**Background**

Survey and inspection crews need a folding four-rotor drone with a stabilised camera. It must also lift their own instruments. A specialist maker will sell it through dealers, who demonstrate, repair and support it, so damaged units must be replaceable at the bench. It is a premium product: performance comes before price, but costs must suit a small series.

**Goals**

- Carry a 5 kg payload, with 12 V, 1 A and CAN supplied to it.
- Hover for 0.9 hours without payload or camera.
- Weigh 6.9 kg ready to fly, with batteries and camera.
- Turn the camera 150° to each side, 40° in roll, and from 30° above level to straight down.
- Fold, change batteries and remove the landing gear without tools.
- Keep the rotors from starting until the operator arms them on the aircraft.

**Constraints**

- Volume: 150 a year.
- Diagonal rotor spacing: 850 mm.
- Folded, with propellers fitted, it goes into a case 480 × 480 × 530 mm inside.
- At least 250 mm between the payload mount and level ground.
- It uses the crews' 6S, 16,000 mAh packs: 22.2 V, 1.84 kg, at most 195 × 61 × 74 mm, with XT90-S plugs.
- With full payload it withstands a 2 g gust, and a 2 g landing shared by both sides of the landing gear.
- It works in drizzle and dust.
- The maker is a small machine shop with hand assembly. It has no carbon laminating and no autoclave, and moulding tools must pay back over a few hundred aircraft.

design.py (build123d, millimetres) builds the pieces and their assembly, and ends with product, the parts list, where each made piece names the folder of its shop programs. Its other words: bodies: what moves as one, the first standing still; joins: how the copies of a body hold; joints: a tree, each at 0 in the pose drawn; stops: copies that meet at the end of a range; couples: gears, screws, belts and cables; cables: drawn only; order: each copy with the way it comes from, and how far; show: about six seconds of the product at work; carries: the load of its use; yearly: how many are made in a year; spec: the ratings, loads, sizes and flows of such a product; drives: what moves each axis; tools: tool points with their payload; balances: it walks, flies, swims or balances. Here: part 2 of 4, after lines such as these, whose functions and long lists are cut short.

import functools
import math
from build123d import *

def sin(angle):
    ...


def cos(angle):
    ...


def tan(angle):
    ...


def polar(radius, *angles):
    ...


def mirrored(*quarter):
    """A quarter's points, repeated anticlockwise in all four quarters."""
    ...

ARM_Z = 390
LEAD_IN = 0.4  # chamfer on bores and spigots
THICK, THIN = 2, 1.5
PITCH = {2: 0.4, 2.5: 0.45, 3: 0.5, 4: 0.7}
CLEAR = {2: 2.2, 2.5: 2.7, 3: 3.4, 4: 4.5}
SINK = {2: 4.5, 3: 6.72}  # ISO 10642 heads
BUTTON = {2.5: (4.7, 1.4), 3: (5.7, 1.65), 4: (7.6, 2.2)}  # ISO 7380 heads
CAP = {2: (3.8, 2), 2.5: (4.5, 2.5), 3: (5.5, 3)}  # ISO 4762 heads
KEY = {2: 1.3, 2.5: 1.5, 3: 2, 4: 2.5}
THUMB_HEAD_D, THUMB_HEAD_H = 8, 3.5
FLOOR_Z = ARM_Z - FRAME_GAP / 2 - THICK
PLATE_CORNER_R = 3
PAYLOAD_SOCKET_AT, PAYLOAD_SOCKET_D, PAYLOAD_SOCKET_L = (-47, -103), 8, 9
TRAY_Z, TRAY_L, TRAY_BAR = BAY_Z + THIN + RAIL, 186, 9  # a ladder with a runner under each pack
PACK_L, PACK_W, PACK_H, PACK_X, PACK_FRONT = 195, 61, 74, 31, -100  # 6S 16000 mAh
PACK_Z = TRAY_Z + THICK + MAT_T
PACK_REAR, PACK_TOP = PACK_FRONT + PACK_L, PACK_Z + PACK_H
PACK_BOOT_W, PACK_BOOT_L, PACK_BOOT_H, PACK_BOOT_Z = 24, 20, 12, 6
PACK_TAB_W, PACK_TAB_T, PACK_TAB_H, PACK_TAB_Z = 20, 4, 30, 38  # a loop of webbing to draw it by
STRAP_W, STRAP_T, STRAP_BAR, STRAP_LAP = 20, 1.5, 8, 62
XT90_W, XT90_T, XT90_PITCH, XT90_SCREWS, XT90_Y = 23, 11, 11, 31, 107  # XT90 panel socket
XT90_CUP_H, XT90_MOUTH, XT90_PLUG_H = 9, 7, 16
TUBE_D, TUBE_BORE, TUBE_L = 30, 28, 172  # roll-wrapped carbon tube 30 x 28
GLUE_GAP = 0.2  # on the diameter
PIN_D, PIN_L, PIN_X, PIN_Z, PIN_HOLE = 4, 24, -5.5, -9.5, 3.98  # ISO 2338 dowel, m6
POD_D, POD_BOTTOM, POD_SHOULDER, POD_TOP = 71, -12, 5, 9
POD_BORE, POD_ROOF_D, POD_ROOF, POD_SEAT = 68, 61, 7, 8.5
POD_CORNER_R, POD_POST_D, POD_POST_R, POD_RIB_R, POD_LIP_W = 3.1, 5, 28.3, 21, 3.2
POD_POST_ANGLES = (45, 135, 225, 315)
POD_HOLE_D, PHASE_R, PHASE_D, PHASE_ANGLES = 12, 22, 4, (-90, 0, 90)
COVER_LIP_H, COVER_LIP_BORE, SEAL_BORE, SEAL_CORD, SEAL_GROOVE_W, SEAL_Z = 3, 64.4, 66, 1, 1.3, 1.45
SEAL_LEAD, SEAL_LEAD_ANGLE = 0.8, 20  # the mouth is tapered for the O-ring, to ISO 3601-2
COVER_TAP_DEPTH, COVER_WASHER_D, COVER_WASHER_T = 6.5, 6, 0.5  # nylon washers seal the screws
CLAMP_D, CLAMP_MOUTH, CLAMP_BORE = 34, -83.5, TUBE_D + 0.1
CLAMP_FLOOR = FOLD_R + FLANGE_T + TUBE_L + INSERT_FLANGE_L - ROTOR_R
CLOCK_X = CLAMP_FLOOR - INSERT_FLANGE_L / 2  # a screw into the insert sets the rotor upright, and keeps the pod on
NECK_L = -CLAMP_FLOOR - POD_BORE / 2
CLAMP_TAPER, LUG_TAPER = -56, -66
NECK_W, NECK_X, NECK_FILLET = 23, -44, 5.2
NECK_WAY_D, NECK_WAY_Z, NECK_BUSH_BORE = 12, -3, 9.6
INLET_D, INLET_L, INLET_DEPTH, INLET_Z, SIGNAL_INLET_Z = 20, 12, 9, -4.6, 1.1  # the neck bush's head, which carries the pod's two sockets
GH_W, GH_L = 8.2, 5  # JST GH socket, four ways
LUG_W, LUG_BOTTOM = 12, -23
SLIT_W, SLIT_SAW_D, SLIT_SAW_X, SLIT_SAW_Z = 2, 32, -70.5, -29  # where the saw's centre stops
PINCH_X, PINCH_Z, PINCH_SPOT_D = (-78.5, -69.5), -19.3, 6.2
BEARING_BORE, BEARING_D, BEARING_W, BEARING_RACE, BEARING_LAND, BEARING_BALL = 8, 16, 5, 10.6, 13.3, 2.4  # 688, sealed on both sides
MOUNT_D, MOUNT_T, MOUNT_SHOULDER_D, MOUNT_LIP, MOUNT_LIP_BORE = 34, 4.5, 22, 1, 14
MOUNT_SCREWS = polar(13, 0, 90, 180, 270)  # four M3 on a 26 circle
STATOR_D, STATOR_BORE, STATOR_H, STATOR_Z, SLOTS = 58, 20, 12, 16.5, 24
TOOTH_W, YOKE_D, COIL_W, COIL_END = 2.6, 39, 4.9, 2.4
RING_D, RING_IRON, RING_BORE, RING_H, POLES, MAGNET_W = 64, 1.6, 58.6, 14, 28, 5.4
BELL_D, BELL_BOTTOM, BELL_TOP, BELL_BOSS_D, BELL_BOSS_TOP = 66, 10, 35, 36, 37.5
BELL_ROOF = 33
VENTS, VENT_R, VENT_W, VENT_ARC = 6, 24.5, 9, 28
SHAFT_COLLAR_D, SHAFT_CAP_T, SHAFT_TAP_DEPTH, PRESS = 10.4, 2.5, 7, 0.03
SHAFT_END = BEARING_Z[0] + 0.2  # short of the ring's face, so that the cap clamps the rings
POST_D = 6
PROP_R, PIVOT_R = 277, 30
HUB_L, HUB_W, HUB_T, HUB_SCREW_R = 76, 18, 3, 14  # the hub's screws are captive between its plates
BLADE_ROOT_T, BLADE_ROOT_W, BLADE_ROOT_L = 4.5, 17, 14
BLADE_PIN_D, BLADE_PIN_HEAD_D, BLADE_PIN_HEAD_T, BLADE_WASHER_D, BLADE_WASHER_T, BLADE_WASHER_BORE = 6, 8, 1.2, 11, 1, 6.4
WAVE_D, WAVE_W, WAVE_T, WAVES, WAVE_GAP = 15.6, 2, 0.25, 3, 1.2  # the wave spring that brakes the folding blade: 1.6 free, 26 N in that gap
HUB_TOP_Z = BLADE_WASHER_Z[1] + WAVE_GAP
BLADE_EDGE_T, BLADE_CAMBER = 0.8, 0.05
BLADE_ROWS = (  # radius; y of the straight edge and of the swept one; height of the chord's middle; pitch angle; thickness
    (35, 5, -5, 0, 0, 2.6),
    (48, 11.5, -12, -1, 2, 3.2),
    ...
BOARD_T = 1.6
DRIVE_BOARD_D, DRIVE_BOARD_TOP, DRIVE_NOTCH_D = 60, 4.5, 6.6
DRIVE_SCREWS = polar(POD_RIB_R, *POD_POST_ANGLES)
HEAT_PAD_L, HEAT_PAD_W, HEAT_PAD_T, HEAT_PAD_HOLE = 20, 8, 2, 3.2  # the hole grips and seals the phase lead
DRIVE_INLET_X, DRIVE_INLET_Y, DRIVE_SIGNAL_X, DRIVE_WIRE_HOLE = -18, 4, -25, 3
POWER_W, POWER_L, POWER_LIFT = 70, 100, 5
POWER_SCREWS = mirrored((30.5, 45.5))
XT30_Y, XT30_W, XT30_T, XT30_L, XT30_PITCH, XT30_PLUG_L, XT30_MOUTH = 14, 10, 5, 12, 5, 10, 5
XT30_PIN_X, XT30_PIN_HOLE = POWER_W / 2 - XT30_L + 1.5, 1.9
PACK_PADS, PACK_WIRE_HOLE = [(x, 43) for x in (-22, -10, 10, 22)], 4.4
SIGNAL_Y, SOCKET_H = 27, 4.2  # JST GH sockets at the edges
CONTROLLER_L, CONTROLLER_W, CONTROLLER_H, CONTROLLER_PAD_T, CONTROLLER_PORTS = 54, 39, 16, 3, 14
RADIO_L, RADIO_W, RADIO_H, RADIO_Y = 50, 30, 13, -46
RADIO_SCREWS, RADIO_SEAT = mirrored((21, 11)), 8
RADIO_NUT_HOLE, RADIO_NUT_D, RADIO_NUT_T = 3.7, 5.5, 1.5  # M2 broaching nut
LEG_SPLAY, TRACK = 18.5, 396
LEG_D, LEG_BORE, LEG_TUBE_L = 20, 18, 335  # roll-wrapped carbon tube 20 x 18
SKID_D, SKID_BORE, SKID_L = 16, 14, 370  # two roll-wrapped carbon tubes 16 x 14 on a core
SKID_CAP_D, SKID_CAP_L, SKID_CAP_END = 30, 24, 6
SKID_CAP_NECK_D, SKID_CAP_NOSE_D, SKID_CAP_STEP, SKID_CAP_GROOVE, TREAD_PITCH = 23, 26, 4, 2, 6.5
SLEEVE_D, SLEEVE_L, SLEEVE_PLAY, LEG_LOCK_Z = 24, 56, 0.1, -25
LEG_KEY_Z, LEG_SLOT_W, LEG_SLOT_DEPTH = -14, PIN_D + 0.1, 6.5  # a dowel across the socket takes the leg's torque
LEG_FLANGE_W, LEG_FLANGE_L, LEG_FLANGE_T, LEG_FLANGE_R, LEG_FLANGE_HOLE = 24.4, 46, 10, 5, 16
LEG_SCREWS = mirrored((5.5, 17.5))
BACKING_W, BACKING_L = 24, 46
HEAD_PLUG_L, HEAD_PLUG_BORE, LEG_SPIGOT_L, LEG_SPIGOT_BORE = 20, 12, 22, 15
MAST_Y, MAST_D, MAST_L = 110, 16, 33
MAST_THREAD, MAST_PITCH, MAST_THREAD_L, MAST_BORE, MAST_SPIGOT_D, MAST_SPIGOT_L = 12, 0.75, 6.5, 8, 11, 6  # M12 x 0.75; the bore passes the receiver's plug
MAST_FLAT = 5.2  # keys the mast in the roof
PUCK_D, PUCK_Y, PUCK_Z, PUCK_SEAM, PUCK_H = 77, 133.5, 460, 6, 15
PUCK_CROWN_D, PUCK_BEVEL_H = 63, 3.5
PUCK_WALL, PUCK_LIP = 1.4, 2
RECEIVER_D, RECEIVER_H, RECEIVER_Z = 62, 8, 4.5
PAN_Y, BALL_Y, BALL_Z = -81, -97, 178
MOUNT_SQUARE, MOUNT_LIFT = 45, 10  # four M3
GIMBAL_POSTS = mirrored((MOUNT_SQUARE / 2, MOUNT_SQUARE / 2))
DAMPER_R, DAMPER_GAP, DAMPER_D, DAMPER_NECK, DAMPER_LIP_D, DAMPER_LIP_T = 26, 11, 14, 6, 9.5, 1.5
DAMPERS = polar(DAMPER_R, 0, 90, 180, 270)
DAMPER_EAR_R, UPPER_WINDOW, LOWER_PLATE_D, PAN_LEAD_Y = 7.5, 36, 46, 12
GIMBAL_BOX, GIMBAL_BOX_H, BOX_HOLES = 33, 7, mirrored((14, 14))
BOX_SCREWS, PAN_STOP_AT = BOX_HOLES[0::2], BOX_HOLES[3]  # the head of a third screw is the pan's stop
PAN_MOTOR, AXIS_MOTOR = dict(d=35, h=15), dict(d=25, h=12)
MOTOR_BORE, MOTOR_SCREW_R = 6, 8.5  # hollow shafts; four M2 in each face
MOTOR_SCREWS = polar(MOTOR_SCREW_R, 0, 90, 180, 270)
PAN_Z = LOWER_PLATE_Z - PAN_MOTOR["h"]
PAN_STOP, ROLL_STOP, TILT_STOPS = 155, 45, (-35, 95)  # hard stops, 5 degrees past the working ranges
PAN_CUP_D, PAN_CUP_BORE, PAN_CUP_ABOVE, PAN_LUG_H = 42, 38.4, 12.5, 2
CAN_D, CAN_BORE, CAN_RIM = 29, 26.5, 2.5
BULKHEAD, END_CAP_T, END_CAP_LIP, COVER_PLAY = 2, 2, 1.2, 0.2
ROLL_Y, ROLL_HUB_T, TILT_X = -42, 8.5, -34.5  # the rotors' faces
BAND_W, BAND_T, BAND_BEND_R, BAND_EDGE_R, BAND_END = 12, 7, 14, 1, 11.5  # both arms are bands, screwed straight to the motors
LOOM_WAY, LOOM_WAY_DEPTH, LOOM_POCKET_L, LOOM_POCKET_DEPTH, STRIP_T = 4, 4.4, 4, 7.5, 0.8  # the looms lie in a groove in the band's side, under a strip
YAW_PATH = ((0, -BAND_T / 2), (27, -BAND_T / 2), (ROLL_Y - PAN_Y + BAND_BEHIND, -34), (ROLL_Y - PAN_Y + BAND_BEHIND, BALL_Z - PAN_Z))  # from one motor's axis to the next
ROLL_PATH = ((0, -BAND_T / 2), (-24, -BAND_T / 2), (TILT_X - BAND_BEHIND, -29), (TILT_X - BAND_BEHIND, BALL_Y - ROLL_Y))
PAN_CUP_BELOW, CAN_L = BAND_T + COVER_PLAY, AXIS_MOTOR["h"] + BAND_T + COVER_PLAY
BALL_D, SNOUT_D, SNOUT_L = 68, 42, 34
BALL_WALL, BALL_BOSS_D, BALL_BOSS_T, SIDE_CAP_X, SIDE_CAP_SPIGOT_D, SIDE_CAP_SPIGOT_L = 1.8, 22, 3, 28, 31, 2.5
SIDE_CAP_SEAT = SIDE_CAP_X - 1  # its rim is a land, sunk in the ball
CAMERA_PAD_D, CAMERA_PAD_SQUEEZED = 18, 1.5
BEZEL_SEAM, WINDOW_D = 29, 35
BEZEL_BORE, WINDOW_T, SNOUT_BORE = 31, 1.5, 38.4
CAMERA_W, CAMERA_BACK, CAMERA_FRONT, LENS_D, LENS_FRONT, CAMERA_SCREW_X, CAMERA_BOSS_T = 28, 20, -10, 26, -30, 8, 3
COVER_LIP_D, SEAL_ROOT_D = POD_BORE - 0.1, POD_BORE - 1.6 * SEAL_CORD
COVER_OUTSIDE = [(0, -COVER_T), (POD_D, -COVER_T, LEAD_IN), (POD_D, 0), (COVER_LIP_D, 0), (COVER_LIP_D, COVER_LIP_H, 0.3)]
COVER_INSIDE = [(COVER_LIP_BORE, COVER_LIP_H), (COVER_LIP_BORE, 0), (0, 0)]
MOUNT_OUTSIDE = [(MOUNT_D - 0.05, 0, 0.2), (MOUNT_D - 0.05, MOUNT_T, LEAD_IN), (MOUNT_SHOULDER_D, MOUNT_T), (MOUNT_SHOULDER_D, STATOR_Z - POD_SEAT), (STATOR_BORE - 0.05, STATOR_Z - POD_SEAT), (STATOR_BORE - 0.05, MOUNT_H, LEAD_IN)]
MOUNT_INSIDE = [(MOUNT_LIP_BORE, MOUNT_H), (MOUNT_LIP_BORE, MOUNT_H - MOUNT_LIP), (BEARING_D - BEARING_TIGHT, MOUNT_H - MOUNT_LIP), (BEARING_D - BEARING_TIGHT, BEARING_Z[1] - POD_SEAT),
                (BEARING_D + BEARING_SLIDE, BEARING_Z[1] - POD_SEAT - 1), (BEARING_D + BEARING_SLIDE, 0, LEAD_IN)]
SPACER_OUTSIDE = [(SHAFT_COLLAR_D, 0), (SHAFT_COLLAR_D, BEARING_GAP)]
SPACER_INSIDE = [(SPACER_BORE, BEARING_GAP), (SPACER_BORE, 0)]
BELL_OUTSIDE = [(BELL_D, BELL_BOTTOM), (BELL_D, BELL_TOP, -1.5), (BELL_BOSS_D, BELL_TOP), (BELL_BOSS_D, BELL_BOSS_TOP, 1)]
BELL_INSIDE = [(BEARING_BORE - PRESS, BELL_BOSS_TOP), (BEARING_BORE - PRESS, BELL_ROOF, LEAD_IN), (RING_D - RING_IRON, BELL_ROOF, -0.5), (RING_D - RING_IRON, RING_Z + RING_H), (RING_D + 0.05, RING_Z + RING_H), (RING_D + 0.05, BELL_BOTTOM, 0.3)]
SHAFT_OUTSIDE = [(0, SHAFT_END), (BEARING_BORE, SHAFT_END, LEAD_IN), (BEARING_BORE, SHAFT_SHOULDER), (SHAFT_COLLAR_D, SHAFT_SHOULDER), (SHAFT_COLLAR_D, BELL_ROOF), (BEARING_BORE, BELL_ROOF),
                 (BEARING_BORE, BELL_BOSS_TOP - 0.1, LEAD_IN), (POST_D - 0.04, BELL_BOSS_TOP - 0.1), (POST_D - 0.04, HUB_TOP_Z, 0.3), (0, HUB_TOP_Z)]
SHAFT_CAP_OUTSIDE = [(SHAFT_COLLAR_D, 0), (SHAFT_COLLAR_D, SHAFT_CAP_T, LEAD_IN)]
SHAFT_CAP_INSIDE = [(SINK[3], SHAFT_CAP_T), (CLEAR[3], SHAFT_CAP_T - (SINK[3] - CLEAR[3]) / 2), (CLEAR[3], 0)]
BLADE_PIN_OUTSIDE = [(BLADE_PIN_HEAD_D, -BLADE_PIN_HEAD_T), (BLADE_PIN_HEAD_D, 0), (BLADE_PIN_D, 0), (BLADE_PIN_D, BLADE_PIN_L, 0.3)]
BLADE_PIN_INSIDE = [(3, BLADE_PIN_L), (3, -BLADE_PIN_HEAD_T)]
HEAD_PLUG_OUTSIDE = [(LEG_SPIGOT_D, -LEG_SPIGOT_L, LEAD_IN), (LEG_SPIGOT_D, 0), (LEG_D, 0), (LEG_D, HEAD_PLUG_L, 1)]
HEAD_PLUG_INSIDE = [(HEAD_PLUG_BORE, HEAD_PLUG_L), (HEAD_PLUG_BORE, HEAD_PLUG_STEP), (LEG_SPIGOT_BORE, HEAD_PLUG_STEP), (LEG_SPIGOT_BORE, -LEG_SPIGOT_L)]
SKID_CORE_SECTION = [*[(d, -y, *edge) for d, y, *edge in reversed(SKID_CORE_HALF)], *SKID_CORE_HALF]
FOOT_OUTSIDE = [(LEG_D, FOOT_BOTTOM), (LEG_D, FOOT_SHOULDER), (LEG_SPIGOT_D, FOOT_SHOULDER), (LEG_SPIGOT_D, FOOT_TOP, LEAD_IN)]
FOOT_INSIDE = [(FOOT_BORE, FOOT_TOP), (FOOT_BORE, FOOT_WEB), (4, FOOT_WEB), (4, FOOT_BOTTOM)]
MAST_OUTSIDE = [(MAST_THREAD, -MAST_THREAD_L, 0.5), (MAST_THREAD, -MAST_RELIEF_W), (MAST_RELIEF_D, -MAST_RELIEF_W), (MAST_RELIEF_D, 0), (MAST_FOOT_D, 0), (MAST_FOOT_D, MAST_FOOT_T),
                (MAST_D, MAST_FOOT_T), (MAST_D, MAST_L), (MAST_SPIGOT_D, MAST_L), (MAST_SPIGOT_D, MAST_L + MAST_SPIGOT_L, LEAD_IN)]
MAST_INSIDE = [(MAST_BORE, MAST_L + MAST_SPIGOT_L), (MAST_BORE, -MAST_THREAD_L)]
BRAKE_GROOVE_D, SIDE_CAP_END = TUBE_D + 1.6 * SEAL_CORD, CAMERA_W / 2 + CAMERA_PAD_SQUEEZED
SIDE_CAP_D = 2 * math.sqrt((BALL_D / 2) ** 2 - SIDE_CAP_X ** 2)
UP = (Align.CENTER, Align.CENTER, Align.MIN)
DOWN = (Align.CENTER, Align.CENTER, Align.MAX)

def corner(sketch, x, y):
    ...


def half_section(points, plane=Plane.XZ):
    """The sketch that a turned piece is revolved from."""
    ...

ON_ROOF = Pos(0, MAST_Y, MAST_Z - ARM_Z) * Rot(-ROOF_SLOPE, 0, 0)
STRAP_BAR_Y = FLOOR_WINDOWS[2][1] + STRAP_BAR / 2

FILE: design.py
def make_neck_bush():
    """It lines the pod's neck, and its head carries the pod's power and signal sockets; its origin is on the clamp's floor."""
    with BuildPart() as bush:
        with BuildSketch(Plane.YZ):
            Circle(INLET_D / 2)
        extrude(amount=-INLET_L)
        with Locations(Pos(0, 0, NECK_WAY_Z) * Rot(0, 90, 0)):
            Cylinder((NECK_WAY_D - GLUE_GAP) / 2, NECK_L, align=UP)
            with Locations((0, 0, INLET_DEPTH - INLET_L)):
                Cylinder(NECK_BUSH_BORE / 2, NECK_L + INLET_L, align=UP, mode=Mode.SUBTRACT)
        with Locations((-INLET_L, 0, INLET_Z)):
            Box(2 * INLET_DEPTH, XT30_W + GLUE_GAP, XT30_T + GLUE_GAP, mode=Mode.SUBTRACT)
        with Locations((-INLET_L, 0, SIGNAL_INLET_Z)):
            Box(2 * GH_L, GH_W + GLUE_GAP, SOCKET_H + GLUE_GAP, mode=Mode.SUBTRACT)
            Box(2 * INLET_L - 2, SOCKET_H, SOCKET_H + GLUE_GAP, mode=Mode.SUBTRACT)
    return bush.part


def pod_room(diameter, rib_from, z):
    """One level of the room in the pod, between the four ribs."""
    with BuildSketch(Plane.XY.offset(z)) as room:
        Circle(diameter / 2)
        for a in POD_POST_ANGLES:
            with Locations(*polar(rib_from + POD_D / 4, a)):
                SlotCenterToCenter(POD_D / 2, POD_POST_D, rotation=a, mode=Mode.SUBTRACT)
        fillet(room.vertices().filter_by(lambda v: abs(math.hypot(v.X, v.Y) - diameter / 2) < 0.01 and abs(v.Y) > 1), POD_CORNER_R)
    return room.sketch


POD_WIDE, POD_FRONT = CLAMP_D / 2 + 1, POD_D / 2 + 1
POD_RAMP = CLAMP_TAPER + POD_WIDE - POD_SHOULDER


def pod_plan():
    with BuildSketch(Plane.XY.offset(LUG_BOTTOM)) as plan:
        Circle(POD_D / 2)
        side = ((0, NECK_W / 2), (NECK_X, NECK_W / 2), (CLAMP_TAPER, POD_WIDE), (CLAMP_MOUTH, POD_WIDE))
        Polygon(*side, *[(x, -y) for x, y in reversed(side)], align=None)
        fillet(plan.vertices().filter_by(lambda v: abs(abs(v.Y) - NECK_W / 2) < 0.01), NECK_FILLET)
    return plan.sketch


def pod_flank():
    with BuildSketch(Plane.XZ) as flank:
        Polygon((CLAMP_MOUTH, LUG_BOTTOM), (LUG_TAPER, LUG_BOTTOM), (NECK_X, POD_BOTTOM), (POD_FRONT, POD_BOTTOM), (POD_FRONT, POD_SHOULDER), (POD_RAMP, POD_SHOULDER), (CLAMP_TAPER, POD_WIDE), (CLAMP_MOUTH, POD_WIDE), align=None)
        fillet([corner(flank, NECK_X, POD_BOTTOM), corner(flank, POD_RAMP, POD_SHOULDER)], NECK_FILLET)
    return flank.sketch


def pod_mouth():
    with BuildSketch(Plane.YZ.offset(CLAMP_MOUTH)) as mouth:
        Circle(CLAMP_D / 2)
        Rectangle(LUG_W, 1 - LUG_BOTTOM, align=(Align.CENTER, Align.MAX))
        fillet(mouth.vertices().filter_by(lambda v: abs(abs(v.X) - LUG_W / 2) < 0.01 and v.Y > LUG_BOTTOM), NECK_FILLET)
    return mouth.sketch


def make_pod_housing():
    with BuildPart() as pod:
        extrude(pod_plan(), amount=POD_WIDE - LUG_BOTTOM, dir=(0, 0, 1))
        extrude(pod_flank(), amount=POD_FRONT, both=True, mode=Mode.INTERSECT)
        with BuildSketch(Plane.YZ.offset(CLAMP_MOUTH)):
            Rectangle(POD_D, POD_D)
            add(Plane.YZ.offset(CLAMP_MOUTH).to_local_coords(pod_mouth()), mode=Mode.SUBTRACT)
        extrude(amount=NECK_X - CLAMP_MOUTH, mode=Mode.SUBTRACT)
        with Locations((0, 0, POD_SHOULDER)):
            Cone(POD_D / 2, POD_D / 2 - POD_TOP + POD_SHOULDER, POD_TOP - POD_SHOULDER, align=UP)
        with Locations((0, 0, POD_SEAT)):
            Cylinder(MOUNT_D / 2, POD_TOP, align=UP, mode=Mode.SUBTRACT)
        with BuildSketch(Plane.XY.offset(POD_BOTTOM)):  # for the cover's lip
            Circle(POD_BORE / 2)
            Circle(POD_BORE / 2 - POD_LIP_W, mode=Mode.SUBTRACT)
        extrude(amount=COVER_LIP_H + 0.2, mode=Mode.SUBTRACT)
        revolve(half_section([(POD_BORE, POD_BOTTOM), (POD_BORE + 2 * SEAL_LEAD * tan(SEAL_LEAD_ANGLE), POD_BOTTOM), (POD_BORE, POD_BOTTOM + SEAL_LEAD)]), Axis.Z, mode=Mode.SUBTRACT)
        extrude(pod_room(POD_BORE, POD_POST_R, POD_BOTTOM), amount=DRIVE_BOARD_TOP - POD_BOTTOM, dir=(0, 0, 1), mode=Mode.SUBTRACT)
        extrude(pod_room(POD_ROOF_D, POD_RIB_R, DRIVE_BOARD_TOP), amount=POD_ROOF - DRIVE_BOARD_TOP, dir=(0, 0, 1), mode=Mode.SUBTRACT)
        Hole(POD_HOLE_D / 2)
        with Locations(*MOUNT_SCREWS):
            Hole(CLEAR[3] / 2)
        with Locations(*polar(PHASE_R, *PHASE_ANGLES)):
            Hole(PHASE_D / 2)
        with Locations(*DRIVE_SCREWS):
            Hole(2.5 / 2)
        with Locations(*[(x, y, POD_BOTTOM) for x, y in polar(POD_POST_R, *POD_POST_ANGLES)]):
            Cylinder(2.5 / 2, COVER_TAP_DEPTH, align=UP, mode=Mode.SUBTRACT)
            Cylinder((2.5 - PITCH[2.5]) / 2, COVER_TAP_DEPTH + 1.5, align=UP, mode=Mode.SUBTRACT)
        with Locations(Pos(CLAMP_MOUTH, 0, 0) * Rot(0, 90, 0)):
            Cylinder(CLAMP_BORE / 2, CLAMP_FLOOR - CLAMP_MOUTH, align=UP, mode=Mode.SUBTRACT)
            Cone(TUBE_D / 2 + LEAD_IN, TUBE_D / 2, LEAD_IN, align=UP, mode=Mode.SUBTRACT)
        with Locations(Pos(CLAMP_FLOOR, 0, NECK_WAY_Z) * Rot(0, 90, 0)):
            Cylinder(NECK_WAY_D / 2, NECK_L + 2, align=UP, mode=Mode.SUBTRACT)
        with BuildSketch(Plane.XZ):
            with Locations((SLIT_SAW_X - SLIT_SAW_D / 2, SLIT_SAW_Z)):
                SlotCenterToCenter(SLIT_SAW_D, SLIT_SAW_D)
        extrude(amount=SLIT_W / 2, both=True, mode=Mode.SUBTRACT)
        with Locations(Pos(CLOCK_X, CLAMP_D / 2, 0) * Rot(-90, 0, 0)):
            CounterSinkHole(CLEAR[3] / 2, SINK[3] / 2, CLAMP_D / 4, 90)
        with Locations(*[Pos(x, 0, PINCH_Z) * Rot(-90, 0, 0) for x in PINCH_X]):
            Cylinder(3 / 2, CLAMP_D, align=DOWN, mode=Mode.SUBTRACT)
            Cylinder(CLEAR[3] / 2, CLAMP_D, align=UP, mode=Mode.SUBTRACT)
            with Locations((0, 0, LUG_W / 2)):
                Cylinder(PINCH_SPOT_D / 2, CLAMP_D, align=UP, mode=Mode.SUBTRACT)
    return pod.part


def make_pod_cover():
    with BuildPart() as cover:
        revolve(half_section(COVER_OUTSIDE + COVER_INSIDE), Axis.Z)
        with BuildSketch(Plane.XY.offset(SEAL_Z)):
            Circle(POD_D / 2)
            Circle(SEAL_ROOT_D / 2, mode=Mode.SUBTRACT)
        extrude(amount=SEAL_GROOVE_W / 2, both=True, mode=Mode.SUBTRACT)
        with Locations(*polar(POD_POST_R, *POD_POST_ANGLES)):
            Hole(CLEAR[2.5] / 2)
    return cover.part


def make_stator_mount():
    with BuildPart() as mount:
        revolve(half_section(MOUNT_OUTSIDE + MOUNT_INSIDE), Axis.Z)
        with Locations(*MOUNT_SCREWS):
            Hole(3 / 2)
    return mount.part


def make_bearing_spacer():
    with BuildPart() as spacer:
        revolve(half_section(SPACER_OUTSIDE + SPACER_INSIDE), Axis.Z)
    return spacer.part


def make_bell():
    with BuildPart() as bell:
        revolve(half_section(BELL_OUTSIDE + BELL_INSIDE), Axis.Z)
        with BuildSketch(Plane.XY.offset(BELL_ROOF)):
            for k in range(VENTS):
                SlotArc(Edge.make_circle(VENT_R, start_angle=(k + 0.5) * 360 / VENTS - VENT_ARC / 2, end_angle=(k + 0.5) * 360 / VENTS + VENT_ARC / 2), VENT_W)
        extrude(amount=BELL_TOP - BELL_ROOF, dir=(0, 0, 1), mode=Mode.SUBTRACT)
        with Locations(*polar(HUB_SCREW_R, 0, 180)):
            Hole(3 / 2)
    return bell.part


def make_rotor_shaft():
    with BuildPart() as shaft:
        revolve(half_section(SHAFT_OUTSIDE), Axis.Z)
        with Locations(Pos(0, 0, HUB_TOP_Z), Pos(0, 0, SHAFT_END) * Rot(180, 0, 0)):
            Cylinder(3 / 2, SHAFT_TAP_DEPTH, align=DOWN, mode=Mode.SUBTRACT)
            Cylinder((3 - PITCH[3]) / 2, SHAFT_TAP_DEPTH + 1.5, align=DOWN, mode=Mode.SUBTRACT)
    return shaft.part


def make_shaft_cap():
    with BuildPart() as cap:
        revolve(half_section(SHAFT_CAP_OUTSIDE + SHAFT_CAP_INSIDE), Axis.Z)
    return cap.part


def make_lower_hub():
    with BuildPart() as hub:
        with BuildSketch():
            SlotOverall(HUB_L, HUB_W)
        extrude(amount=HUB_T)
        Hole(POST_D / 2)
        with Locations(*polar(PIVOT_R, 0, 180)):
            Hole((BLADE_PIN_D - PRESS) / 2)
        with Locations((HUB_SCREW_R, 0, HUB_T), (-HUB_SCREW_R, 0, HUB_T)):
            CounterSinkHole(CLEAR[3] / 2, SINK[3] / 2, counter_sink_angle=90)
    return hub.part


def make_upper_hub():
    with BuildPart() as hub:
        with BuildSketch():
            SlotOverall(HUB_L, HUB_W)
        extrude(amount=HUB_T)
        with Locations(*[(x, 0, HUB_T) for x in (-PIVOT_R, 0, PIVOT_R)]):
            CounterSinkHole(CLEAR[3] / 2, SINK[3] / 2, counter_sink_angle=90)
        with Locations(*polar(HUB_SCREW_R, 0, 180)):  # a key reaches the hub's screws, so that the propeller comes off whole
            Hole(CLEAR[3] / 2)
    return hub.part


def make_blade_pin():
    with BuildPart() as pin:
        revolve(half_section(BLADE_PIN_OUTSIDE + BLADE_PIN_INSIDE), Axis.Z)
    return pin.part


def aerofoil(row, hand, side):
    """Points across the blade, from the leading edge back: on top (1), on the mean line (0) or underneath (-1)."""
    _, straight, swept, height, pitch, thick = row
    chord, points = straight - swept, []
    for s in (0, 0.04, 0.14, 0.32, 0.55, 0.8, 1):
        ahead, half = (0.5 - s) * chord, BLADE_EDGE_T / 2 + (thick - BLADE_EDGE_T) / 2 * 2.6 * math.sqrt(s) * (1 - s)
        points.append(((straight + swept) / 2 + hand * ahead, height + ahead * tan(pitch) + 4 * BLADE_CAMBER * chord * s * (1 - s) + side * half))
    return points


def make_blade(hand):
    """From its pivot along x; an anticlockwise blade (1) leads with +y. Both hands have one outline, and so the same thrust and torque.
    On the two clockwise rotors (-1) pitch and section are reversed, so that the four torques cancel"""
    with BuildPart() as blade:
        for row in BLADE_ROWS:
            top, bottom = aerofoil(row, hand, 1), aerofoil(row, hand, -1)
            with BuildSketch(Plane.YZ.offset(row[0] - PIVOT_R)):
                with BuildLine():
                    Spline(*top)
                    Line(top[-1], bottom[-1])
                    Spline(*reversed(bottom))
                    Line(bottom[0], top[0])
                make_face()
        loft()
        with BuildSketch():
            with Locations((BLADE_ROOT_L / 2, 0)):
                SlotCenterToCenter(BLADE_ROOT_L, BLADE_ROOT_W)
        extrude(amount=BLADE_ROOT_T / 2, both=True)
        Hole((BLADE_PIN_D + 0.2) / 2)
    return blade.part


def make_drive_board():
    with BuildPart() as board:
        with BuildSketch():
            Circle(DRIVE_BOARD_D / 2)
            for a in POD_POST_ANGLES:
                with Locations(*polar(POD_POST_R + POD_POST_D / 2, a)):
                    SlotCenterToCenter(POD_POST_D, DRIVE_NOTCH_D, rotation=a, mode=Mode.SUBTRACT)
        extrude(amount=BOARD_T)
        with Locations(*DRIVE_SCREWS):
            Hole(CLEAR[2.5] / 2)
        with Locations(*polar(PHASE_R, *PHASE_ANGLES), (DRIVE_INLET_X, DRIVE_INLET_Y), (DRIVE_INLET_X, -DRIVE_INLET_Y)):
            Hole(DRIVE_WIRE_HOLE / 2)
    return board.part


def make_power_board():
    with BuildPart() as board:
        with BuildSketch():
            RectangleRounded(POWER_W, POWER_L, PLATE_CORNER_R)
        extrude(amount=BOARD_T)
        with Locations(*POWER_SCREWS):
            Hole(3.2 / 2)
        with Locations(*PACK_PADS):
            Hole(PACK_WIRE_HOLE / 2)
        with Locations(*mirrored((XT30_PIN_X, XT30_Y))), GridLocations(0, XT30_PITCH, 1, 2):
            Hole(XT30_PIN_HOLE / 2)
    return board.part


def make_controller_pad():
    with BuildPart() as pad:
        with BuildSketch():
            RectangleRounded(CONTROLLER_W - 4, CONTROLLER_L - 4, PLATE_CORNER_R)
        extrude(amount=CONTROLLER_PAD_T)
    return pad.part


LEG_SEAT = Plane(origin=(0, 0, 0), x_dir=(cos(LEG_SPLAY), 0, -sin(LEG_SPLAY)), z_dir=(sin(LEG_SPLAY), 0, cos(LEG_SPLAY)))


def make_leg_socket():
    """z is the leg's axis; the slanted face lies under the floor."""
    with BuildPart() as socket:
        with BuildSketch(Plane.XY.offset(-LEG_FLANGE_T)):
            RectangleRounded(LEG_FLANGE_W, LEG_FLANGE_L, LEG_FLANGE_R)
        extrude(amount=2 * LEG_FLANGE_T)
        split(bisect_by=LEG_SEAT, keep=Keep.BOTTOM)
        with Locations((0, 0, -SLEEVE_L)):
            Cylinder(SLEEVE_D / 2, SLEEVE_L - LEG_FLANGE_T, align=UP)
            Cylinder((LEG_D + SLEEVE_PLAY) / 2, SLEEVE_L - LEG_FLANGE_T, align=UP, mode=Mode.SUBTRACT)
            Cone(LEG_D / 2 + LEAD_IN, LEG_D / 2, LEAD_IN, align=UP, mode=Mode.SUBTRACT)
        Hole(LEG_FLANGE_HOLE / 2)
        with Locations(*[LEG_SEAT * Pos(x, y) for x, y in LEG_SCREWS]):
            Hole(3 / 2, 2 * LEG_FLANGE_T)
        with Locations(Pos(0, 0, LEG_LOCK_Z) * Rot(90, 0, 0)):
            Hole(CLEAR[3] / 2)
        with Locations(Pos(0, 0, LEG_KEY_Z) * Rot(90, 0, 0)):
            Hole(PIN_HOLE / 2)
    return socket.part


def make_backing_plate():
    with BuildPart() as plate:
        with BuildSketch():
            RectangleRounded(BACKING_W, BACKING_L, LEG_FLANGE_R)
            Circle(HEAD_PLUG_BORE / 2, mode=Mode.SUBTRACT)
        extrude(amount=THICK)
        with Locations(*LEG_SCREWS):
            Hole(CLEAR[3] / 2)
    return plate.part


def make_head_plug():
    """It is bonded in one jig with the foot plug, its slot parallel to the saddle."""
    half, floor = LEG_SLOT_W / 2, HEAD_PLUG_L - LEG_SLOT_DEPTH
    with BuildPart() as plug:
        revolve(half_section(HEAD_PLUG_OUTSIDE + HEAD_PLUG_INSIDE), Axis.Z)
        with Locations(Pos(0, 0, LEG_FLANGE_T + HEAD_PLUG_L + LEG_LOCK_Z) * Rot(90, 0, 0)):
            Hole(3 / 2)
        with BuildSketch(Plane.XZ):
            Polygon((0, floor), (half, floor), (half, HEAD_PLUG_L - 2 * LEAD_IN), (half + 2 * LEAD_IN, HEAD_PLUG_L), (0, HEAD_PLUG_L), align=None)
            mirror(about=Plane.YZ)
        extrude(amount=LEG_D, both=True, mode=Mode.SUBTRACT)
    return plug.part


def make_foot_plug():
    """Its origin is on the skid's axis."""
    with BuildPart() as plug:
        revolve(half_section(FOOT_OUTSIDE + FOOT_INSIDE), Axis.Z)
        Cylinder(SKID_D / 2, 2 * LEG_D, rotation=(90, 0, 0), mode=Mode.SUBTRACT)
    return plug.part


def make_skid_core():
    """The skid's middle: solid where the screw goes through and the bending is greatest."""
    with BuildPart() as core:
        revolve(half_section(SKID_CORE_SECTION, Plane.XY), Axis.Y)
        Hole(CLEAR[4] / 2)
    return core.part


def make_skid_cap():
    """A drum between a neck and a ribbed nose; the skid's end lies on z = 0."""
    mouth, bore = SKID_CAP_END - SKID_CAP_L, SKID_D - 0.4
    inner, outer = mouth + SKID_CAP_STEP, SKID_CAP_END - SKID_CAP_STEP
    with BuildPart() as cap:
        revolve(half_section([(bore, mouth, 1), (SKID_CAP_NECK_D, mouth, -1.5), (SKID_CAP_NECK_D, inner), (SKID_CAP_D, inner, -1.5), (SKID_CAP_D, outer, -1.5), (SKID_CAP_NOSE_D, outer),
                              (SKID_CAP_NOSE_D, SKID_CAP_END, -2), (0, SKID_CAP_END), (0, 0), (bore, 0)]), Axis.Z)
        with Locations(Pos(0, 0, SKID_CAP_END) * Rot(0, 0, 45)), GridLocations(0, TREAD_PITCH, 1, 3):
            Box(SKID_CAP_D, SKID_CAP_GROOVE, 1.2 * SKID_CAP_GROOVE, mode=Mode.SUBTRACT)
    return cap.part


def make_mast():
    with BuildPart() as mast:
        revolve(half_section(MAST_OUTSIDE + MAST_INSIDE), Axis.Z)
        with Locations((MAST_FLAT, 0, 0)):
            Box(MAST_D, MAST_D, MAST_THREAD_L, align=(Align.MIN, Align.CENTER, Align.MAX), mode=Mode.SUBTRACT)
    return mast.part


MAST = Pos(0, 0, ARM_Z) * ON_ROOF
PUCK = Pos(0, PUCK_Y, PUCK_Z)


def make_antenna_dish():
    neck = PUCK.inverse() * MAST * Pos(0, 0, MAST_L)
    inner = PUCK_D - 2 * PUCK_WALL
    with BuildPart() as dish:
        revolve(half_section([(0, 0), (PUCK_D, 0, -4.5), (PUCK_D, PUCK_SEAM), (0, PUCK_SEAM)]), Axis.Z)
        with Locations(neck):
            Cylinder(MAST_D / 2, MAST_D - 2, align=UP)
        split(bisect_by=Plane.XY.offset(PUCK_SEAM), keep=Keep.BOTTOM)
        revolve(half_section([(0, PUCK_WALL), (inner, PUCK_WALL, -3), (inner, PUCK_SEAM), (0, PUCK_SEAM)]), Axis.Z, mode=Mode.SUBTRACT)
        with Locations((0, 0, PUCK_WALL)), PolarLocations(RECEIVER_D / 2 - 5, 4, 45):  # the receiver's seats
            Cylinder(4, RECEIVER_Z - PUCK_WALL, align=UP)
        with Locations(neck):
            Cylinder(MAST_SPIGOT_D / 2 + GLUE_GAP / 2, MAST_SPIGOT_L + 0.3, align=UP, mode=Mode.SUBTRACT)
            Cylinder(MAST_BORE / 2 + 1, MAST_D, align=UP, mode=Mode.SUBTRACT)
    return dish.part


def make_antenna_lid():
    """Its origin is on the seam."""
    high, lip = PUCK_H - PUCK_SEAM, PUCK_D - 2 * PUCK_WALL - GLUE_GAP
    eaves = high - PUCK_BEVEL_H
    with BuildPart() as lid:
        revolve(half_section([(lip, -PUCK_LIP), (lip, 0), (PUCK_D, 0, 0.8), (PUCK_D, eaves, -3), (PUCK_CROWN_D, high), (0, high),
                              (0, high - PUCK_WALL), (PUCK_CROWN_D - 1, high - PUCK_WALL), (lip - 2, eaves - 0.5), (lip - 2, -PUCK_LIP)]), Axis.Z)
    return lid.part

def make_upper_plate():
    with BuildPart() as plate:
        with BuildSketch() as plan:
            RectangleRounded(MOUNT_SQUARE + 9, MOUNT_SQUARE + 9, 4.5)
            with Locations(*DAMPERS):
                Circle(DAMPER_EAR_R)
            fillet(plan.vertices().filter_by(lambda v: 1 < min(abs(v.X), abs(v.Y)) < DAMPER_EAR_R + 1), PLATE_CORNER_R)
            RectangleRounded(UPPER_WINDOW, UPPER_WINDOW, PLATE_CORNER_R, mode=Mode.SUBTRACT)
        extrude(amount=THICK)
        with Locations(*DAMPERS):
            Hole(DAMPER_NECK / 2)
        with Locations(*GIMBAL_POSTS):
            Hole(CLEAR[3] / 2)
    return plate.part


PAN_SCREWS = polar(MOTOR_SCREW_R, 45, 135, 225, 315)


def make_lower_plate():
    with BuildPart() as plate:
        with BuildSketch() as plan:
            Circle(LOWER_PLATE_D / 2)
            for turn in (0, 90):
                SlotCenterToCenter(2 * DAMPER_R, 2 * DAMPER_EAR_R, rotation=turn)
            fillet(plan.vertices().filter_by(lambda v: abs(math.hypot(v.X, v.Y) - LOWER_PLATE_D / 2) < 0.01), PLATE_CORNER_R)
        extrude(amount=THICK)
        with Locations((0, 0), (0, PAN_LEAD_Y), *DAMPERS):
            Hole(DAMPER_NECK / 2)
        with Locations(*[(x, y, THICK) for x, y in PAN_SCREWS]):
            CounterSinkHole(CLEAR[2] / 2, SINK[2] / 2, counter_sink_angle=90)
        with Locations(*[Pos(x, y, 0) * Rot(180, 0, 0) for x, y in BOX_SCREWS]):
            CounterSinkHole(CLEAR[2] / 2, SINK[2] / 2, counter_sink_angle=90)
        with Locations(PAN_STOP_AT):
            Hole(CLEAR[2] / 2)
    return plate.part


def band_line(path, beyond=0):
    """A gimbal arm's centre line, which may run on past the motors' axes."""
    first, last = (Vector(*end) + (Vector(*end) - Vector(*near)).normalized() * beyond for end, near in ((path[0], path[1]), (path[-1], path[-2])))
    with BuildLine() as line:
        FilletPolyline(first, *path[1:-1], last, radius=BAND_BEND_R)
    return line.wire()


def band_backs(path):
    """At each motor's axis, the face that is turned away from the motor; x runs along the arm, toward its middle."""
    side = math.copysign(1, path[-1][0])
    return [Plane(Vector(*end) + Vector(*out) * BAND_T / 2, x_dir=along, z_dir=out) for end, along, out in ((path[0], (side, 0, 0), (0, -1, 0)), (path[-1], (0, 1, 0), (side, 0, 0)))]


def band_pockets(path):
    """Where the looms turn from the groove into a motor's shaft."""
    with BuildSketch(Plane.XY.offset(-BAND_W / 2)) as pockets:
        for end, back in zip((path[0], path[-1]), band_backs(path)):
            SlotArc(Edge.make_line(end, Vector(*end) + back.x_dir * LOOM_POCKET_L), LOOM_WAY)
    return pockets.sketch


def band_groove(path, wide=LOOM_WAY):
    with BuildSketch(Plane.XY.offset(-BAND_W / 2)) as groove:
        SlotArc(band_line(path), wide)
    return groove.sketch


def gimbal_band(path):
    """It lies flat, with the looms' groove underneath."""
    line = band_line(path, BAND_END)
    with BuildPart() as band:
        with BuildSketch(Plane(line @ 0, x_dir=(0, 0, 1), z_dir=line % 0)):
            RectangleRounded(BAND_W, BAND_T, BAND_EDGE_R)
        sweep(path=line)
        extrude(band_groove(path), amount=LOOM_WAY_DEPTH, dir=(0, 0, 1), mode=Mode.SUBTRACT)
        extrude(band_pockets(path), amount=LOOM_POCKET_DEPTH, dir=(0, 0, 1), mode=Mode.SUBTRACT)
        with Locations(*band_backs(path)):
            Cylinder(MOTOR_BORE / 2, BAND_T, align=DOWN, mode=Mode.SUBTRACT)
            with Locations(*MOTOR_SCREWS[0::2]):
                CounterSinkHole(CLEAR[2] / 2, SINK[2] / 2, BAND_T + 1, 90)
    return band.part


def loom_strip(path):
    with BuildPart() as strip:
        extrude(band_groove(path, LOOM_WAY - GLUE_GAP), amount=STRIP_T, dir=(0, 0, 1))
    return strip.part


def make_yaw_arm():
    return gimbal_band(YAW_PATH)


def make_roll_arm():
    return gimbal_band(ROLL_PATH)


def make_yaw_strip():
    return loom_strip(YAW_PATH)


def make_roll_strip():
    return loom_strip(ROLL_PATH)


ROLL_FACE = Location(Plane((0, ROLL_Y, BALL_Z), x_dir=(0, 0, -1), z_dir=(0, -1, 0)))
ROLL_ROTOR = Location(Plane((0, ROLL_Y, BALL_Z), x_dir=(1, 0, 0), z_dir=(0, -1, 0)))
TILT_FACE = Location(Plane((TILT_X, BALL_Y, BALL_Z), x_dir=(0, -1, 0), z_dir=(1, 0, 0)))
PAN_FACE = Location(Plane((0, PAN_Y, PAN_Z), x_dir=(0, -1, 0), z_dir=(0, 0, -1)))
YAW, ROLL, BALL = Pos(0, PAN_Y, PAN_Z), Pos(0, ROLL_Y, BALL_Z), Pos(0, BALL_Y, BALL_Z)
YAW_BAND, PAN_CUP = YAW * Location(Plane.YZ), YAW * Rot(0, 0, -90)
BAND_SLOT = BAND_W + 2 * COVER_PLAY


def motor_cover(outer, bore, base, below, above):
    """A drum round a motor. Its bulkhead is screwed to the motor's face at z = base, astride the arm, which comes from -x."""
    with BuildPart() as cover:
        with Locations((0, 0, -below)):
            Cylinder(outer / 2, below + above, align=UP)
        with Locations((0, 0, base)):
            Cylinder(bore / 2, above - base, align=UP, mode=Mode.SUBTRACT)
        with Locations((0, 0, base - BULKHEAD)):
            Cylinder(bore / 2, below, align=DOWN, mode=Mode.SUBTRACT)
        with Locations((BAND_END + COVER_PLAY, 0, base + COVER_PLAY)):
            Box(outer, BAND_SLOT, below + 1, align=(Align.MAX, Align.CENTER, Align.MAX), mode=Mode.SUBTRACT)
        with Locations(*MOTOR_SCREWS[1::2]):
            Hole(CLEAR[2] / 2)
    return cover.part


def make_pan_cup():
    """Its origin is the middle of the pan rotor's face. The lug on its rim meets the stop screw's head."""
    x, y = PAN_STOP_AT
    middle, half = math.degrees(math.atan2(y, x)) - 90, 180 - PAN_STOP - math.degrees(math.asin(CAP[2][0] / 2 / math.hypot(x, y)))
    with BuildPart() as cup:
        add(motor_cover(PAN_CUP_D, PAN_CUP_BORE, 0, PAN_CUP_BELOW, PAN_CUP_ABOVE))
        with BuildSketch(Plane.XY.offset(PAN_CUP_ABOVE)):
            Circle(PAN_CUP_D / 2 - 0.4)
            Circle(PAN_CUP_BORE / 2, mode=Mode.SUBTRACT)
            Polygon((0, 0), *polar(PAN_CUP_D, middle - half, middle + half), align=None, mode=Mode.INTERSECT)
        extrude(amount=PAN_LUG_H)
    return cup.part


def flanks(turn, near, far):
    """Between the roll arm's flanks, when each has swung outward by that angle about the motor's axis."""
    side = [(t * cos(turn) - BAND_W / 2 * sin(turn), t * sin(turn) + BAND_W / 2 * cos(turn)) for t in (far, near)]
    return [*side, *[(x, -y) for x, y in reversed(side)]]


def make_motor_can():
    """The rotor's face lies on z = 0. The ends of the gap in its rim stop the roll arm, or the camera's tooth."""
    with BuildPart() as can:
        add(motor_cover(CAN_D, CAN_BORE, -AXIS_MOTOR["h"], CAN_L, CAN_RIM))
        with BuildSketch(Plane.XY.offset(-0.5)):
            Polygon(*flanks(ROLL_STOP, 0, CAN_D), align=None, rotation=-90)
        extrude(amount=CAN_RIM + 0.5, dir=(0, 0, 1), mode=Mode.SUBTRACT)
    return can.part


def make_roll_hub():
    """It covers the roll arm's end; the rotor's face lies on z = 0."""
    with BuildPart() as hub:
        revolve(half_section([(0, 0), (AXIS_MOTOR["d"], 0), (AXIS_MOTOR["d"], ROLL_HUB_T, -1), (0, ROLL_HUB_T)]), Axis.Z)
        Box(CAN_D, BAND_W + GLUE_GAP, BAND_T + GLUE_GAP / 2, align=UP, mode=Mode.SUBTRACT)
    return hub.part


def end_cap(outer, bore):
    """Shuts a motor's cover; it seats on z = 0, and its lip stands astride the arm."""
    with BuildPart() as cap:
        revolve(half_section([(0, -END_CAP_T), (outer, -END_CAP_T, -1.5), (outer, 0), (bore - GLUE_GAP, 0), (bore - GLUE_GAP, END_CAP_LIP, 0.3), (bore - 2.4, END_CAP_LIP), (bore - 2.4, 1 - END_CAP_T), (0, 1 - END_CAP_T)]), Axis.Z)
        Box(outer, BAND_SLOT, END_CAP_LIP, align=UP, mode=Mode.SUBTRACT)
    return cap.part


def make_pan_cap():
    return end_cap(PAN_CUP_D, PAN_CUP_BORE)


def make_motor_cap():
    return end_cap(CAN_D, CAN_BORE)


def ball_section(diameter, snout, length):
    """Half a ball with a snout toward -y."""
    with BuildSketch(Plane.YZ) as section:
        Circle(diameter / 2)
        Rectangle(length, snout, align=(Align.MAX, Align.CENTER))
        with Locations((-length, 0)):
            Rectangle(2 * diameter, diameter, align=(Align.MIN, Align.MAX), mode=Mode.INTERSECT)
    return section.sketch


def make_camera_shell():
    """Its origin is the ball's centre."""
    tilt = BALL.inverse() * TILT_FACE
    screws = [Pos(s * CAMERA_SCREW_X, CAMERA_BACK, 0) * Rot(-90, 0, 0) for s in (1, -1)]
    with BuildPart() as room:
        revolve(ball_section(BALL_D - 2 * BALL_WALL, SNOUT_BORE, SNOUT_L), Axis.Y)
        with Locations(tilt):
            Cylinder(BALL_BOSS_D / 2 + 3, BALL_BOSS_T + 1, align=UP, mode=Mode.SUBTRACT)
        with Locations(*screws):
            Cylinder(3.8, BALL_D / 2, align=UP, mode=Mode.SUBTRACT)
        split(bisect_by=Plane.YZ.offset(SIDE_CAP_X - SIDE_CAP_SPIGOT_L), keep=Keep.BOTTOM)
    with BuildPart() as shell:
        revolve(ball_section(BALL_D, SNOUT_D, BEZEL_SEAM), Axis.Y)
        with Locations(tilt):
            Cylinder(BALL_BOSS_D / 2, BALL_BOSS_T, align=UP)
        with BuildSketch(Plane(tilt).offset(0.5)):  # the tilt stop's tooth
            Polygon(*flanks(ROLL_STOP - (TILT_STOPS[1] - TILT_STOPS[0]) / 2, BALL_BOSS_D / 2 - 3, CAN_BORE / 2), align=None, rotation=-90 - sum(TILT_STOPS) / 2)
        extrude(amount=BALL_BOSS_T + 0.5, dir=(1, 0, 0))
        add(room.part, mode=Mode.SUBTRACT)
        Cylinder(SIDE_CAP_SPIGOT_D / 2 + GLUE_GAP / 2, BALL_D, rotation=(0, 90, 0), align=UP, mode=Mode.SUBTRACT)
        with Locations((SIDE_CAP_SEAT, 0, 0)):
            Cylinder(SIDE_CAP_D / 2 + GLUE_GAP / 2, BALL_D, rotation=(0, 90, 0), align=UP, mode=Mode.SUBTRACT)
        with Locations(tilt):
            Cylinder(MOTOR_BORE / 2, 2 * BALL_BOSS_T, align=UP, mode=Mode.SUBTRACT)
            with Locations(*MOTOR_SCREWS):
                Cylinder(CLEAR[2] / 2, 2 * BALL_BOSS_T, align=UP, mode=Mode.SUBTRACT)
        with Locations(*screws):
            Cylinder(CLEAR[2] / 2, BALL_D, align=UP, mode=Mode.SUBTRACT)
            with Locations((0, 0, CAMERA_BOSS_T)):
                Cylinder(CAP[2][0] / 2 + 0.3, BALL_D, align=UP, mode=Mode.SUBTRACT)
    return shell.part


def make_bezel():
    """It seats on z = 0 and looks along z."""
    high, spigot = SNOUT_L - BEZEL_SEAM, SNOUT_BORE - GLUE_GAP
    with BuildPart() as bezel:
        revolve(half_section([(spigot, -2, 0.3), (spigot, 0), (SNOUT_D, 0), (SNOUT_D, high, -1.5), (WINDOW_D + 0.6, high), (WINDOW_D + 0.6, high - WINDOW_T - 0.3), (BEZEL_BORE, high - WINDOW_T - 0.3), (BEZEL_BORE, -2)]), Axis.Z)
    return bezel.part


def make_side_cap():
    """Heat sink and counterweight of the camera; z runs from the ball's centre."""
    with BuildPart() as cap:
        Sphere(BALL_D / 2)
        split(bisect_by=Plane.XY.offset(SIDE_CAP_X), keep=Keep.TOP)
        with Locations((0, 0, SIDE_CAP_X)):
            Cylinder(SIDE_CAP_D / 2, SIDE_CAP_X - SIDE_CAP_SEAT, align=DOWN)
            Cylinder(SIDE_CAP_SPIGOT_D / 2, SIDE_CAP_SPIGOT_L, align=DOWN)
        chamfer(cap.faces().sort_by(Axis.Z)[0].edges(), LEAD_IN)
        with Locations((0, 0, SIDE_CAP_END)):  # it reaches in to the camera's side
            Cylinder(CAMERA_PAD_D / 2, SIDE_CAP_X - SIDE_CAP_END, align=UP)
    return cap.part


# Bought parts


def key_socket(d, z):
    with BuildSketch(Plane.XY.offset(z)) as socket:
        RegularPolygon(KEY[d] / 2, 6, major_radius=False)
    return socket.sketch


def make_button_screw(d, length):
    head, high = BUTTON[d]
    with BuildPart() as screw:
        revolve(half_section([(0, -length), (d, -length, 0.1 * d), (d, 0), (head, 0), (head, 0.2 * high), (0.78 * head, 0.7 * high), (0.48 * head, high), (0, high)]), Axis.Z)
        extrude(key_socket(d, high), amount=-0.65 * high, mode=Mode.SUBTRACT)
    return screw.part


def make_sunk_screw(d, length):
    with BuildPart() as screw:
        revolve(half_section([(0, -length), (d, -length, 0.1 * d), (d, (d - SINK[d]) / 2), (SINK[d], 0), (0, 0)]), Axis.Z)
        extrude(key_socket(d, 0), amount=-0.4 * d, mode=Mode.SUBTRACT)
    return screw.part


def make_cap_screw(d, length):
    head, high = CAP[d]
    with BuildPart() as screw:
        revolve(half_section([(0, -length), (d, -length, 0.1 * d), (d, 0), (head, 0), (head, high, 0.08 * d), (0, high)]), Axis.Z)
        extrude(key_socket(d, high), amount=-0.55 * high, mode=Mode.SUBTRACT)
    return screw.part


def make_thumb_screw(length):
    with BuildPart() as screw:
        revolve(half_section([(0, -length), (3, -length, 0.3), (3, 0), (THUMB_HEAD_D, 0, 0.3), (THUMB_HEAD_D, THUMB_HEAD_H, 0.5), (0, THUMB_HEAD_H)]), Axis.Z)
        with PolarLocations(THUMB_HEAD_D / 2, 16):
            Box(0.5, 0.5, THUMB_HEAD_H, rotation=(0, 0, 45), align=UP, mode=Mode.SUBTRACT)
    return screw.part


def make_sleeve(outer, bore, length, align=UP):
    """Tubes, spacers, washers and inserts."""
    with BuildPart() as sleeve:
        Cylinder(outer / 2, length, align=align)
        Hole(bore / 2)
    return sleeve.part


def make_hexagon(flats, bore, length):
    """Nuts and standoffs."""
    with BuildPart() as hexagon:
        with BuildSketch():
            RegularPolygon(flats / 2, 6, major_radius=False)
            Circle(bore / 2, mode=Mode.SUBTRACT)
        extrude(amount=length)
    return hexagon.part


def make_dowel():
    with BuildPart() as pin:
        Cylinder(PIN_D / 2, PIN_L, align=UP)
        chamfer(pin.edges().filter_by(GeomType.CIRCLE), 0.4)
    return pin.part


def make_wave_spring(gap):
    swing = (gap - WAVE_T) / 2 + 0.15
    with BuildPart() as spring:
        for a in range(4, 357, 11):
            with BuildSketch(Plane((*polar((WAVE_D - WAVE_W) / 2, a)[0], swing * sin(WAVES * a)), x_dir=(cos(a), sin(a), 0), z_dir=(sin(a), -cos(a), 0))):
                Rectangle(WAVE_W, WAVE_T)
        loft()
    return spring.part


def make_outer_ring():
    with BuildPart() as ring:
        Cylinder(BEARING_D / 2, BEARING_W, align=UP)
        Hole(BEARING_RACE / 2 + 0.04)
        with Locations((0, 0, 0), (0, 0, BEARING_W)):
            Cylinder(BEARING_LAND / 2, 0.6, mode=Mode.SUBTRACT)
        with Locations((0, 0, BEARING_W / 2)):
            Torus((BEARING_D + BEARING_BORE) / 4, BEARING_BALL / 2)
    return ring.part


def make_inner_ring():
    with BuildPart() as ring:
        add(make_sleeve(BEARING_RACE, BEARING_BORE, BEARING_W))
        with Locations((0, 0, BEARING_W / 2)):
            Torus((BEARING_D + BEARING_BORE) / 4, BEARING_BALL / 2 + 0.04, mode=Mode.SUBTRACT)
    return ring.part


def make_o_ring(bore):
    with BuildPart() as seal:
        Torus((bore + SEAL_CORD) / 2, SEAL_CORD / 2)
    return seal.part


def make_stator():
    with BuildPart() as stack:
        with BuildSketch():
            Circle(STATOR_D / 2)
            Circle(STATOR_D / 2 - 1.3, mode=Mode.SUBTRACT)
            with PolarLocations(STATOR_D / 2, SLOTS, 180 / SLOTS):
                Rectangle(4, 1.6, mode=Mode.SUBTRACT)
            with PolarLocations((STATOR_D + YOKE_D) / 4 - 0.5, SLOTS):
                Rectangle((STATOR_D - YOKE_D) / 2, TOOTH_W)
            Circle(YOKE_D / 2)
            Circle(STATOR_BORE / 2, mode=Mode.SUBTRACT)
            with PolarLocations((YOKE_D + STATOR_BORE) / 4, 12):
                Circle(2.5, mode=Mode.SUBTRACT)
        extrude(amount=STATOR_H)
    return stack.part


def make_windings():
    inner, length = YOKE_D / 2 + 0.3, (STATOR_D - YOKE_D) / 2 - 2
    with BuildPart() as coil:
        with BuildSketch(Plane.YZ.offset(inner)):
            with Locations((0, STATOR_H / 2)):
                RectangleRounded(COIL_W, STATOR_H + 2 * COIL_END, 2)
                Rectangle(TOOTH_W, STATOR_H, mode=Mode.SUBTRACT)
        extrude(amount=length)
    with BuildPart() as windings:
        with PolarLocations(0, SLOTS):
            add(coil.part)
        with BuildSketch(Plane.XY.offset(-COIL_END - 0.4)):  # the ring of phase links
            Circle(PHASE_R + 1.5)
            Circle(PHASE_R - 1.5, mode=Mode.SUBTRACT)
        extrude(amount=1)
    return windings.part


def make_magnet_ring():
    with BuildPart() as ring:
        with BuildSketch():
            Circle(RING_D / 2)
            Circle(RING_BORE / 2, mode=Mode.SUBTRACT)
            with PolarLocations(RING_BORE / 2, POLES):
                Rectangle(RING_D - RING_BORE - 2 * RING_IRON, math.pi * RING_BORE / POLES - MAGNET_W, mode=Mode.SUBTRACT)
        extrude(amount=RING_H)
    return ring.part


def make_case(length, width, height, radius):
    """A cased unit that stands on z = 0."""
    with BuildPart() as case:
        with BuildSketch():
            RectangleRounded(length, width, radius)
        extrude(amount=height)
    return case.part


def make_heat_pad():
    with BuildPart() as pad:
        add(make_case(HEAT_PAD_W, HEAT_PAD_L, HEAT_PAD_T, 1))
        Hole(HEAT_PAD_HOLE / 2)
    return pad.part


def make_camera_pad():
    with BuildPart() as pad:
        Cylinder(CAMERA_PAD_D / 2, HEAT_PAD_T, align=UP)
    return pad.part


def make_gimbal_controller():
    with BuildPart() as unit:
        add(make_case(GIMBAL_BOX, GIMBAL_BOX, GIMBAL_BOX_H, 2))
        with Locations(*BOX_HOLES):
            Cylinder(2 / 2, 4, align=UP, mode=Mode.SUBTRACT)
    return unit.part


def make_radio():
    with BuildPart() as radio:
        add(make_case(RADIO_L, RADIO_W, RADIO_H, 2))
        with Locations((0, 0, RADIO_H)), GridLocations(4, 0, 11, 1):
            Box(2, RADIO_W, 3, align=DOWN, mode=Mode.SUBTRACT)
        with Locations(*[(x, y, RADIO_H) for x, y in RADIO_SCREWS]):
            CounterBoreHole(CLEAR[2] / 2, CAP[2][0] / 2 + 0.3, RADIO_H - RADIO_SEAT)
    return radio.part


def make_radio_nut():
    """Its shank is pressed into the deck, from z = 0 up."""
    with BuildPart() as nut:
        revolve(half_section([(2, -RADIO_NUT_T), (RADIO_NUT_D, -RADIO_NUT_T), (RADIO_NUT_D, 0), (RADIO_NUT_HOLE + 0.05, 0), (RADIO_NUT_HOLE + 0.05, RADIO_NUT_T, 0.2), (2, RADIO_NUT_T)]), Axis.Z)
    return nut.part


def make_flight_controller():
    with BuildPart() as unit:
        add(make_case(CONTROLLER_W, CONTROLLER_L, CONTROLLER_H, 3))
        chamfer(unit.faces().sort_by(Axis.Z)[-1].edges(), 1.5)
        with Locations((0, 0, CONTROLLER_H / 2)), GridLocations(CONTROLLER_W, CONTROLLER_PORTS, 2, 3):  # JST GH sockets
            Box(2, 10, SOCKET_H, mode=Mode.SUBTRACT)
    return unit.part


def make_receiver():
    with BuildPart() as receiver:
        Cylinder(RECEIVER_D / 2, 1.6, align=UP)
        Box(35, 35, RECEIVER_H, align=UP)  # patch aerial
    return receiver.part


def make_pack():
    """Its front face lies on y = 0."""
    with BuildPart() as pack:
        Box(PACK_W, PACK_L, PACK_H, align=(Align.CENTER, Align.MIN, Align.MIN))
        fillet(pack.edges().filter_by(Axis.Y), 3)
        with Locations((0, PACK_L, PACK_BOOT_Z)):
            Box(PACK_BOOT_W, PACK_BOOT_L, PACK_BOOT_H, align=(Align.CENTER, Align.MIN, Align.MIN))
        with Locations((0, PACK_L, PACK_TAB_Z)):
            Box(PACK_TAB_W, PACK_TAB_T, PACK_TAB_H, align=(Align.CENTER, Align.MIN, Align.MIN))
            with Locations((0, 1, 1)):
                Box(PACK_TAB_W, PACK_TAB_T - 2, PACK_TAB_H - 2, align=(Align.CENTER, Align.MIN, Align.MIN), mode=Mode.SUBTRACT)
    return pack.part


def make_strap():
    """Two ends, sewn round a bar of the tray and a bar of the floor. They lap behind the packs, and draw them against the front pads."""
    eyes = ((TRAY_L / 2 - TRAY_BAR / 2, TRAY_Z + THICK / 2, TRAY_BAR), (STRAP_BAR_Y, FLOOR_Z + THICK / 2, STRAP_BAR))
    foot, head, back = TRAY_Z + THICK, STRAP_BAR_Y + STRAP_BAR / 2, PACK_REAR + STRAP_T
    with BuildPart() as strap:
        with BuildSketch(Plane.YZ):
            Polygon((TRAY_L / 2, foot), (back, foot), (back, PACK_TOP + STRAP_T / 2), (head + STRAP_T, FLOOR_Z - STRAP_T / 2), (head, FLOOR_Z - STRAP_T), (PACK_REAR, PACK_TOP), (PACK_REAR, foot + STRAP_T), (TRAY_L / 2, foot + STRAP_T), align=None)
            with Locations((back, PACK_Z + STRAP_T)):
                Rectangle(STRAP_T, STRAP_LAP, align=(Align.MIN, Align.MIN))
            for y, z, bar in eyes:
                with Locations((y, z)):
                    RectangleRounded(bar + 2 * STRAP_T, THICK + 2 * STRAP_T, STRAP_T)
                    Rectangle(bar, THICK, mode=Mode.SUBTRACT)
        extrude(amount=STRAP_W / 2, both=True)
    return strap.part


def make_payload_socket():
    """Its flange lies under z = 0."""
    with BuildPart() as socket:
        revolve(half_section([(0, 5), (PAYLOAD_SOCKET_D - 2, 5), (PAYLOAD_SOCKET_D - 2, -2), (PAYLOAD_SOCKET_D + 3, -2, 0.5), (PAYLOAD_SOCKET_D + 3, 0), (PAYLOAD_SOCKET_D, 0), (PAYLOAD_SOCKET_D, PAYLOAD_SOCKET_L, 0.4), (0, PAYLOAD_SOCKET_L)]), Axis.Z)
    return socket.part


def make_signal_socket():
    """Its mouth lies on x = 0, and looks to -x."""
    with BuildPart() as socket:
        Box(GH_L, GH_W, SOCKET_H, align=(Align.MIN, Align.CENTER, Align.CENTER))
        Box(GH_L - 2, GH_W - 2, SOCKET_H - 1.2, align=(Align.MIN, Align.CENTER, Align.CENTER), mode=Mode.SUBTRACT)
    return socket.part


def make_pack_socket():
    """Its flange lies on z = 0, and its mouth looks down through the floor."""
    with BuildPart() as socket:
        add(make_case(XT90_SCREWS + 7, XT90_T + 2, 4, 3))
        with BuildSketch():
            RectangleRounded(XT90_W, XT90_T, 1.6)
        extrude(amount=-XT90_MOUTH - 1)
        with BuildSketch(Plane.XY.offset(-1)):
            RectangleRounded(XT90_W - 2, XT90_T - 2, 1)
        extrude(amount=-XT90_MOUTH, mode=Mode.SUBTRACT)
        with GridLocations(XT90_PITCH, 0, 2, 1):
            Cylinder(3, XT90_CUP_H, align=UP)
        with GridLocations(XT90_SCREWS, 0, 2, 1):
            Hole(3 / 2)
    return socket.part
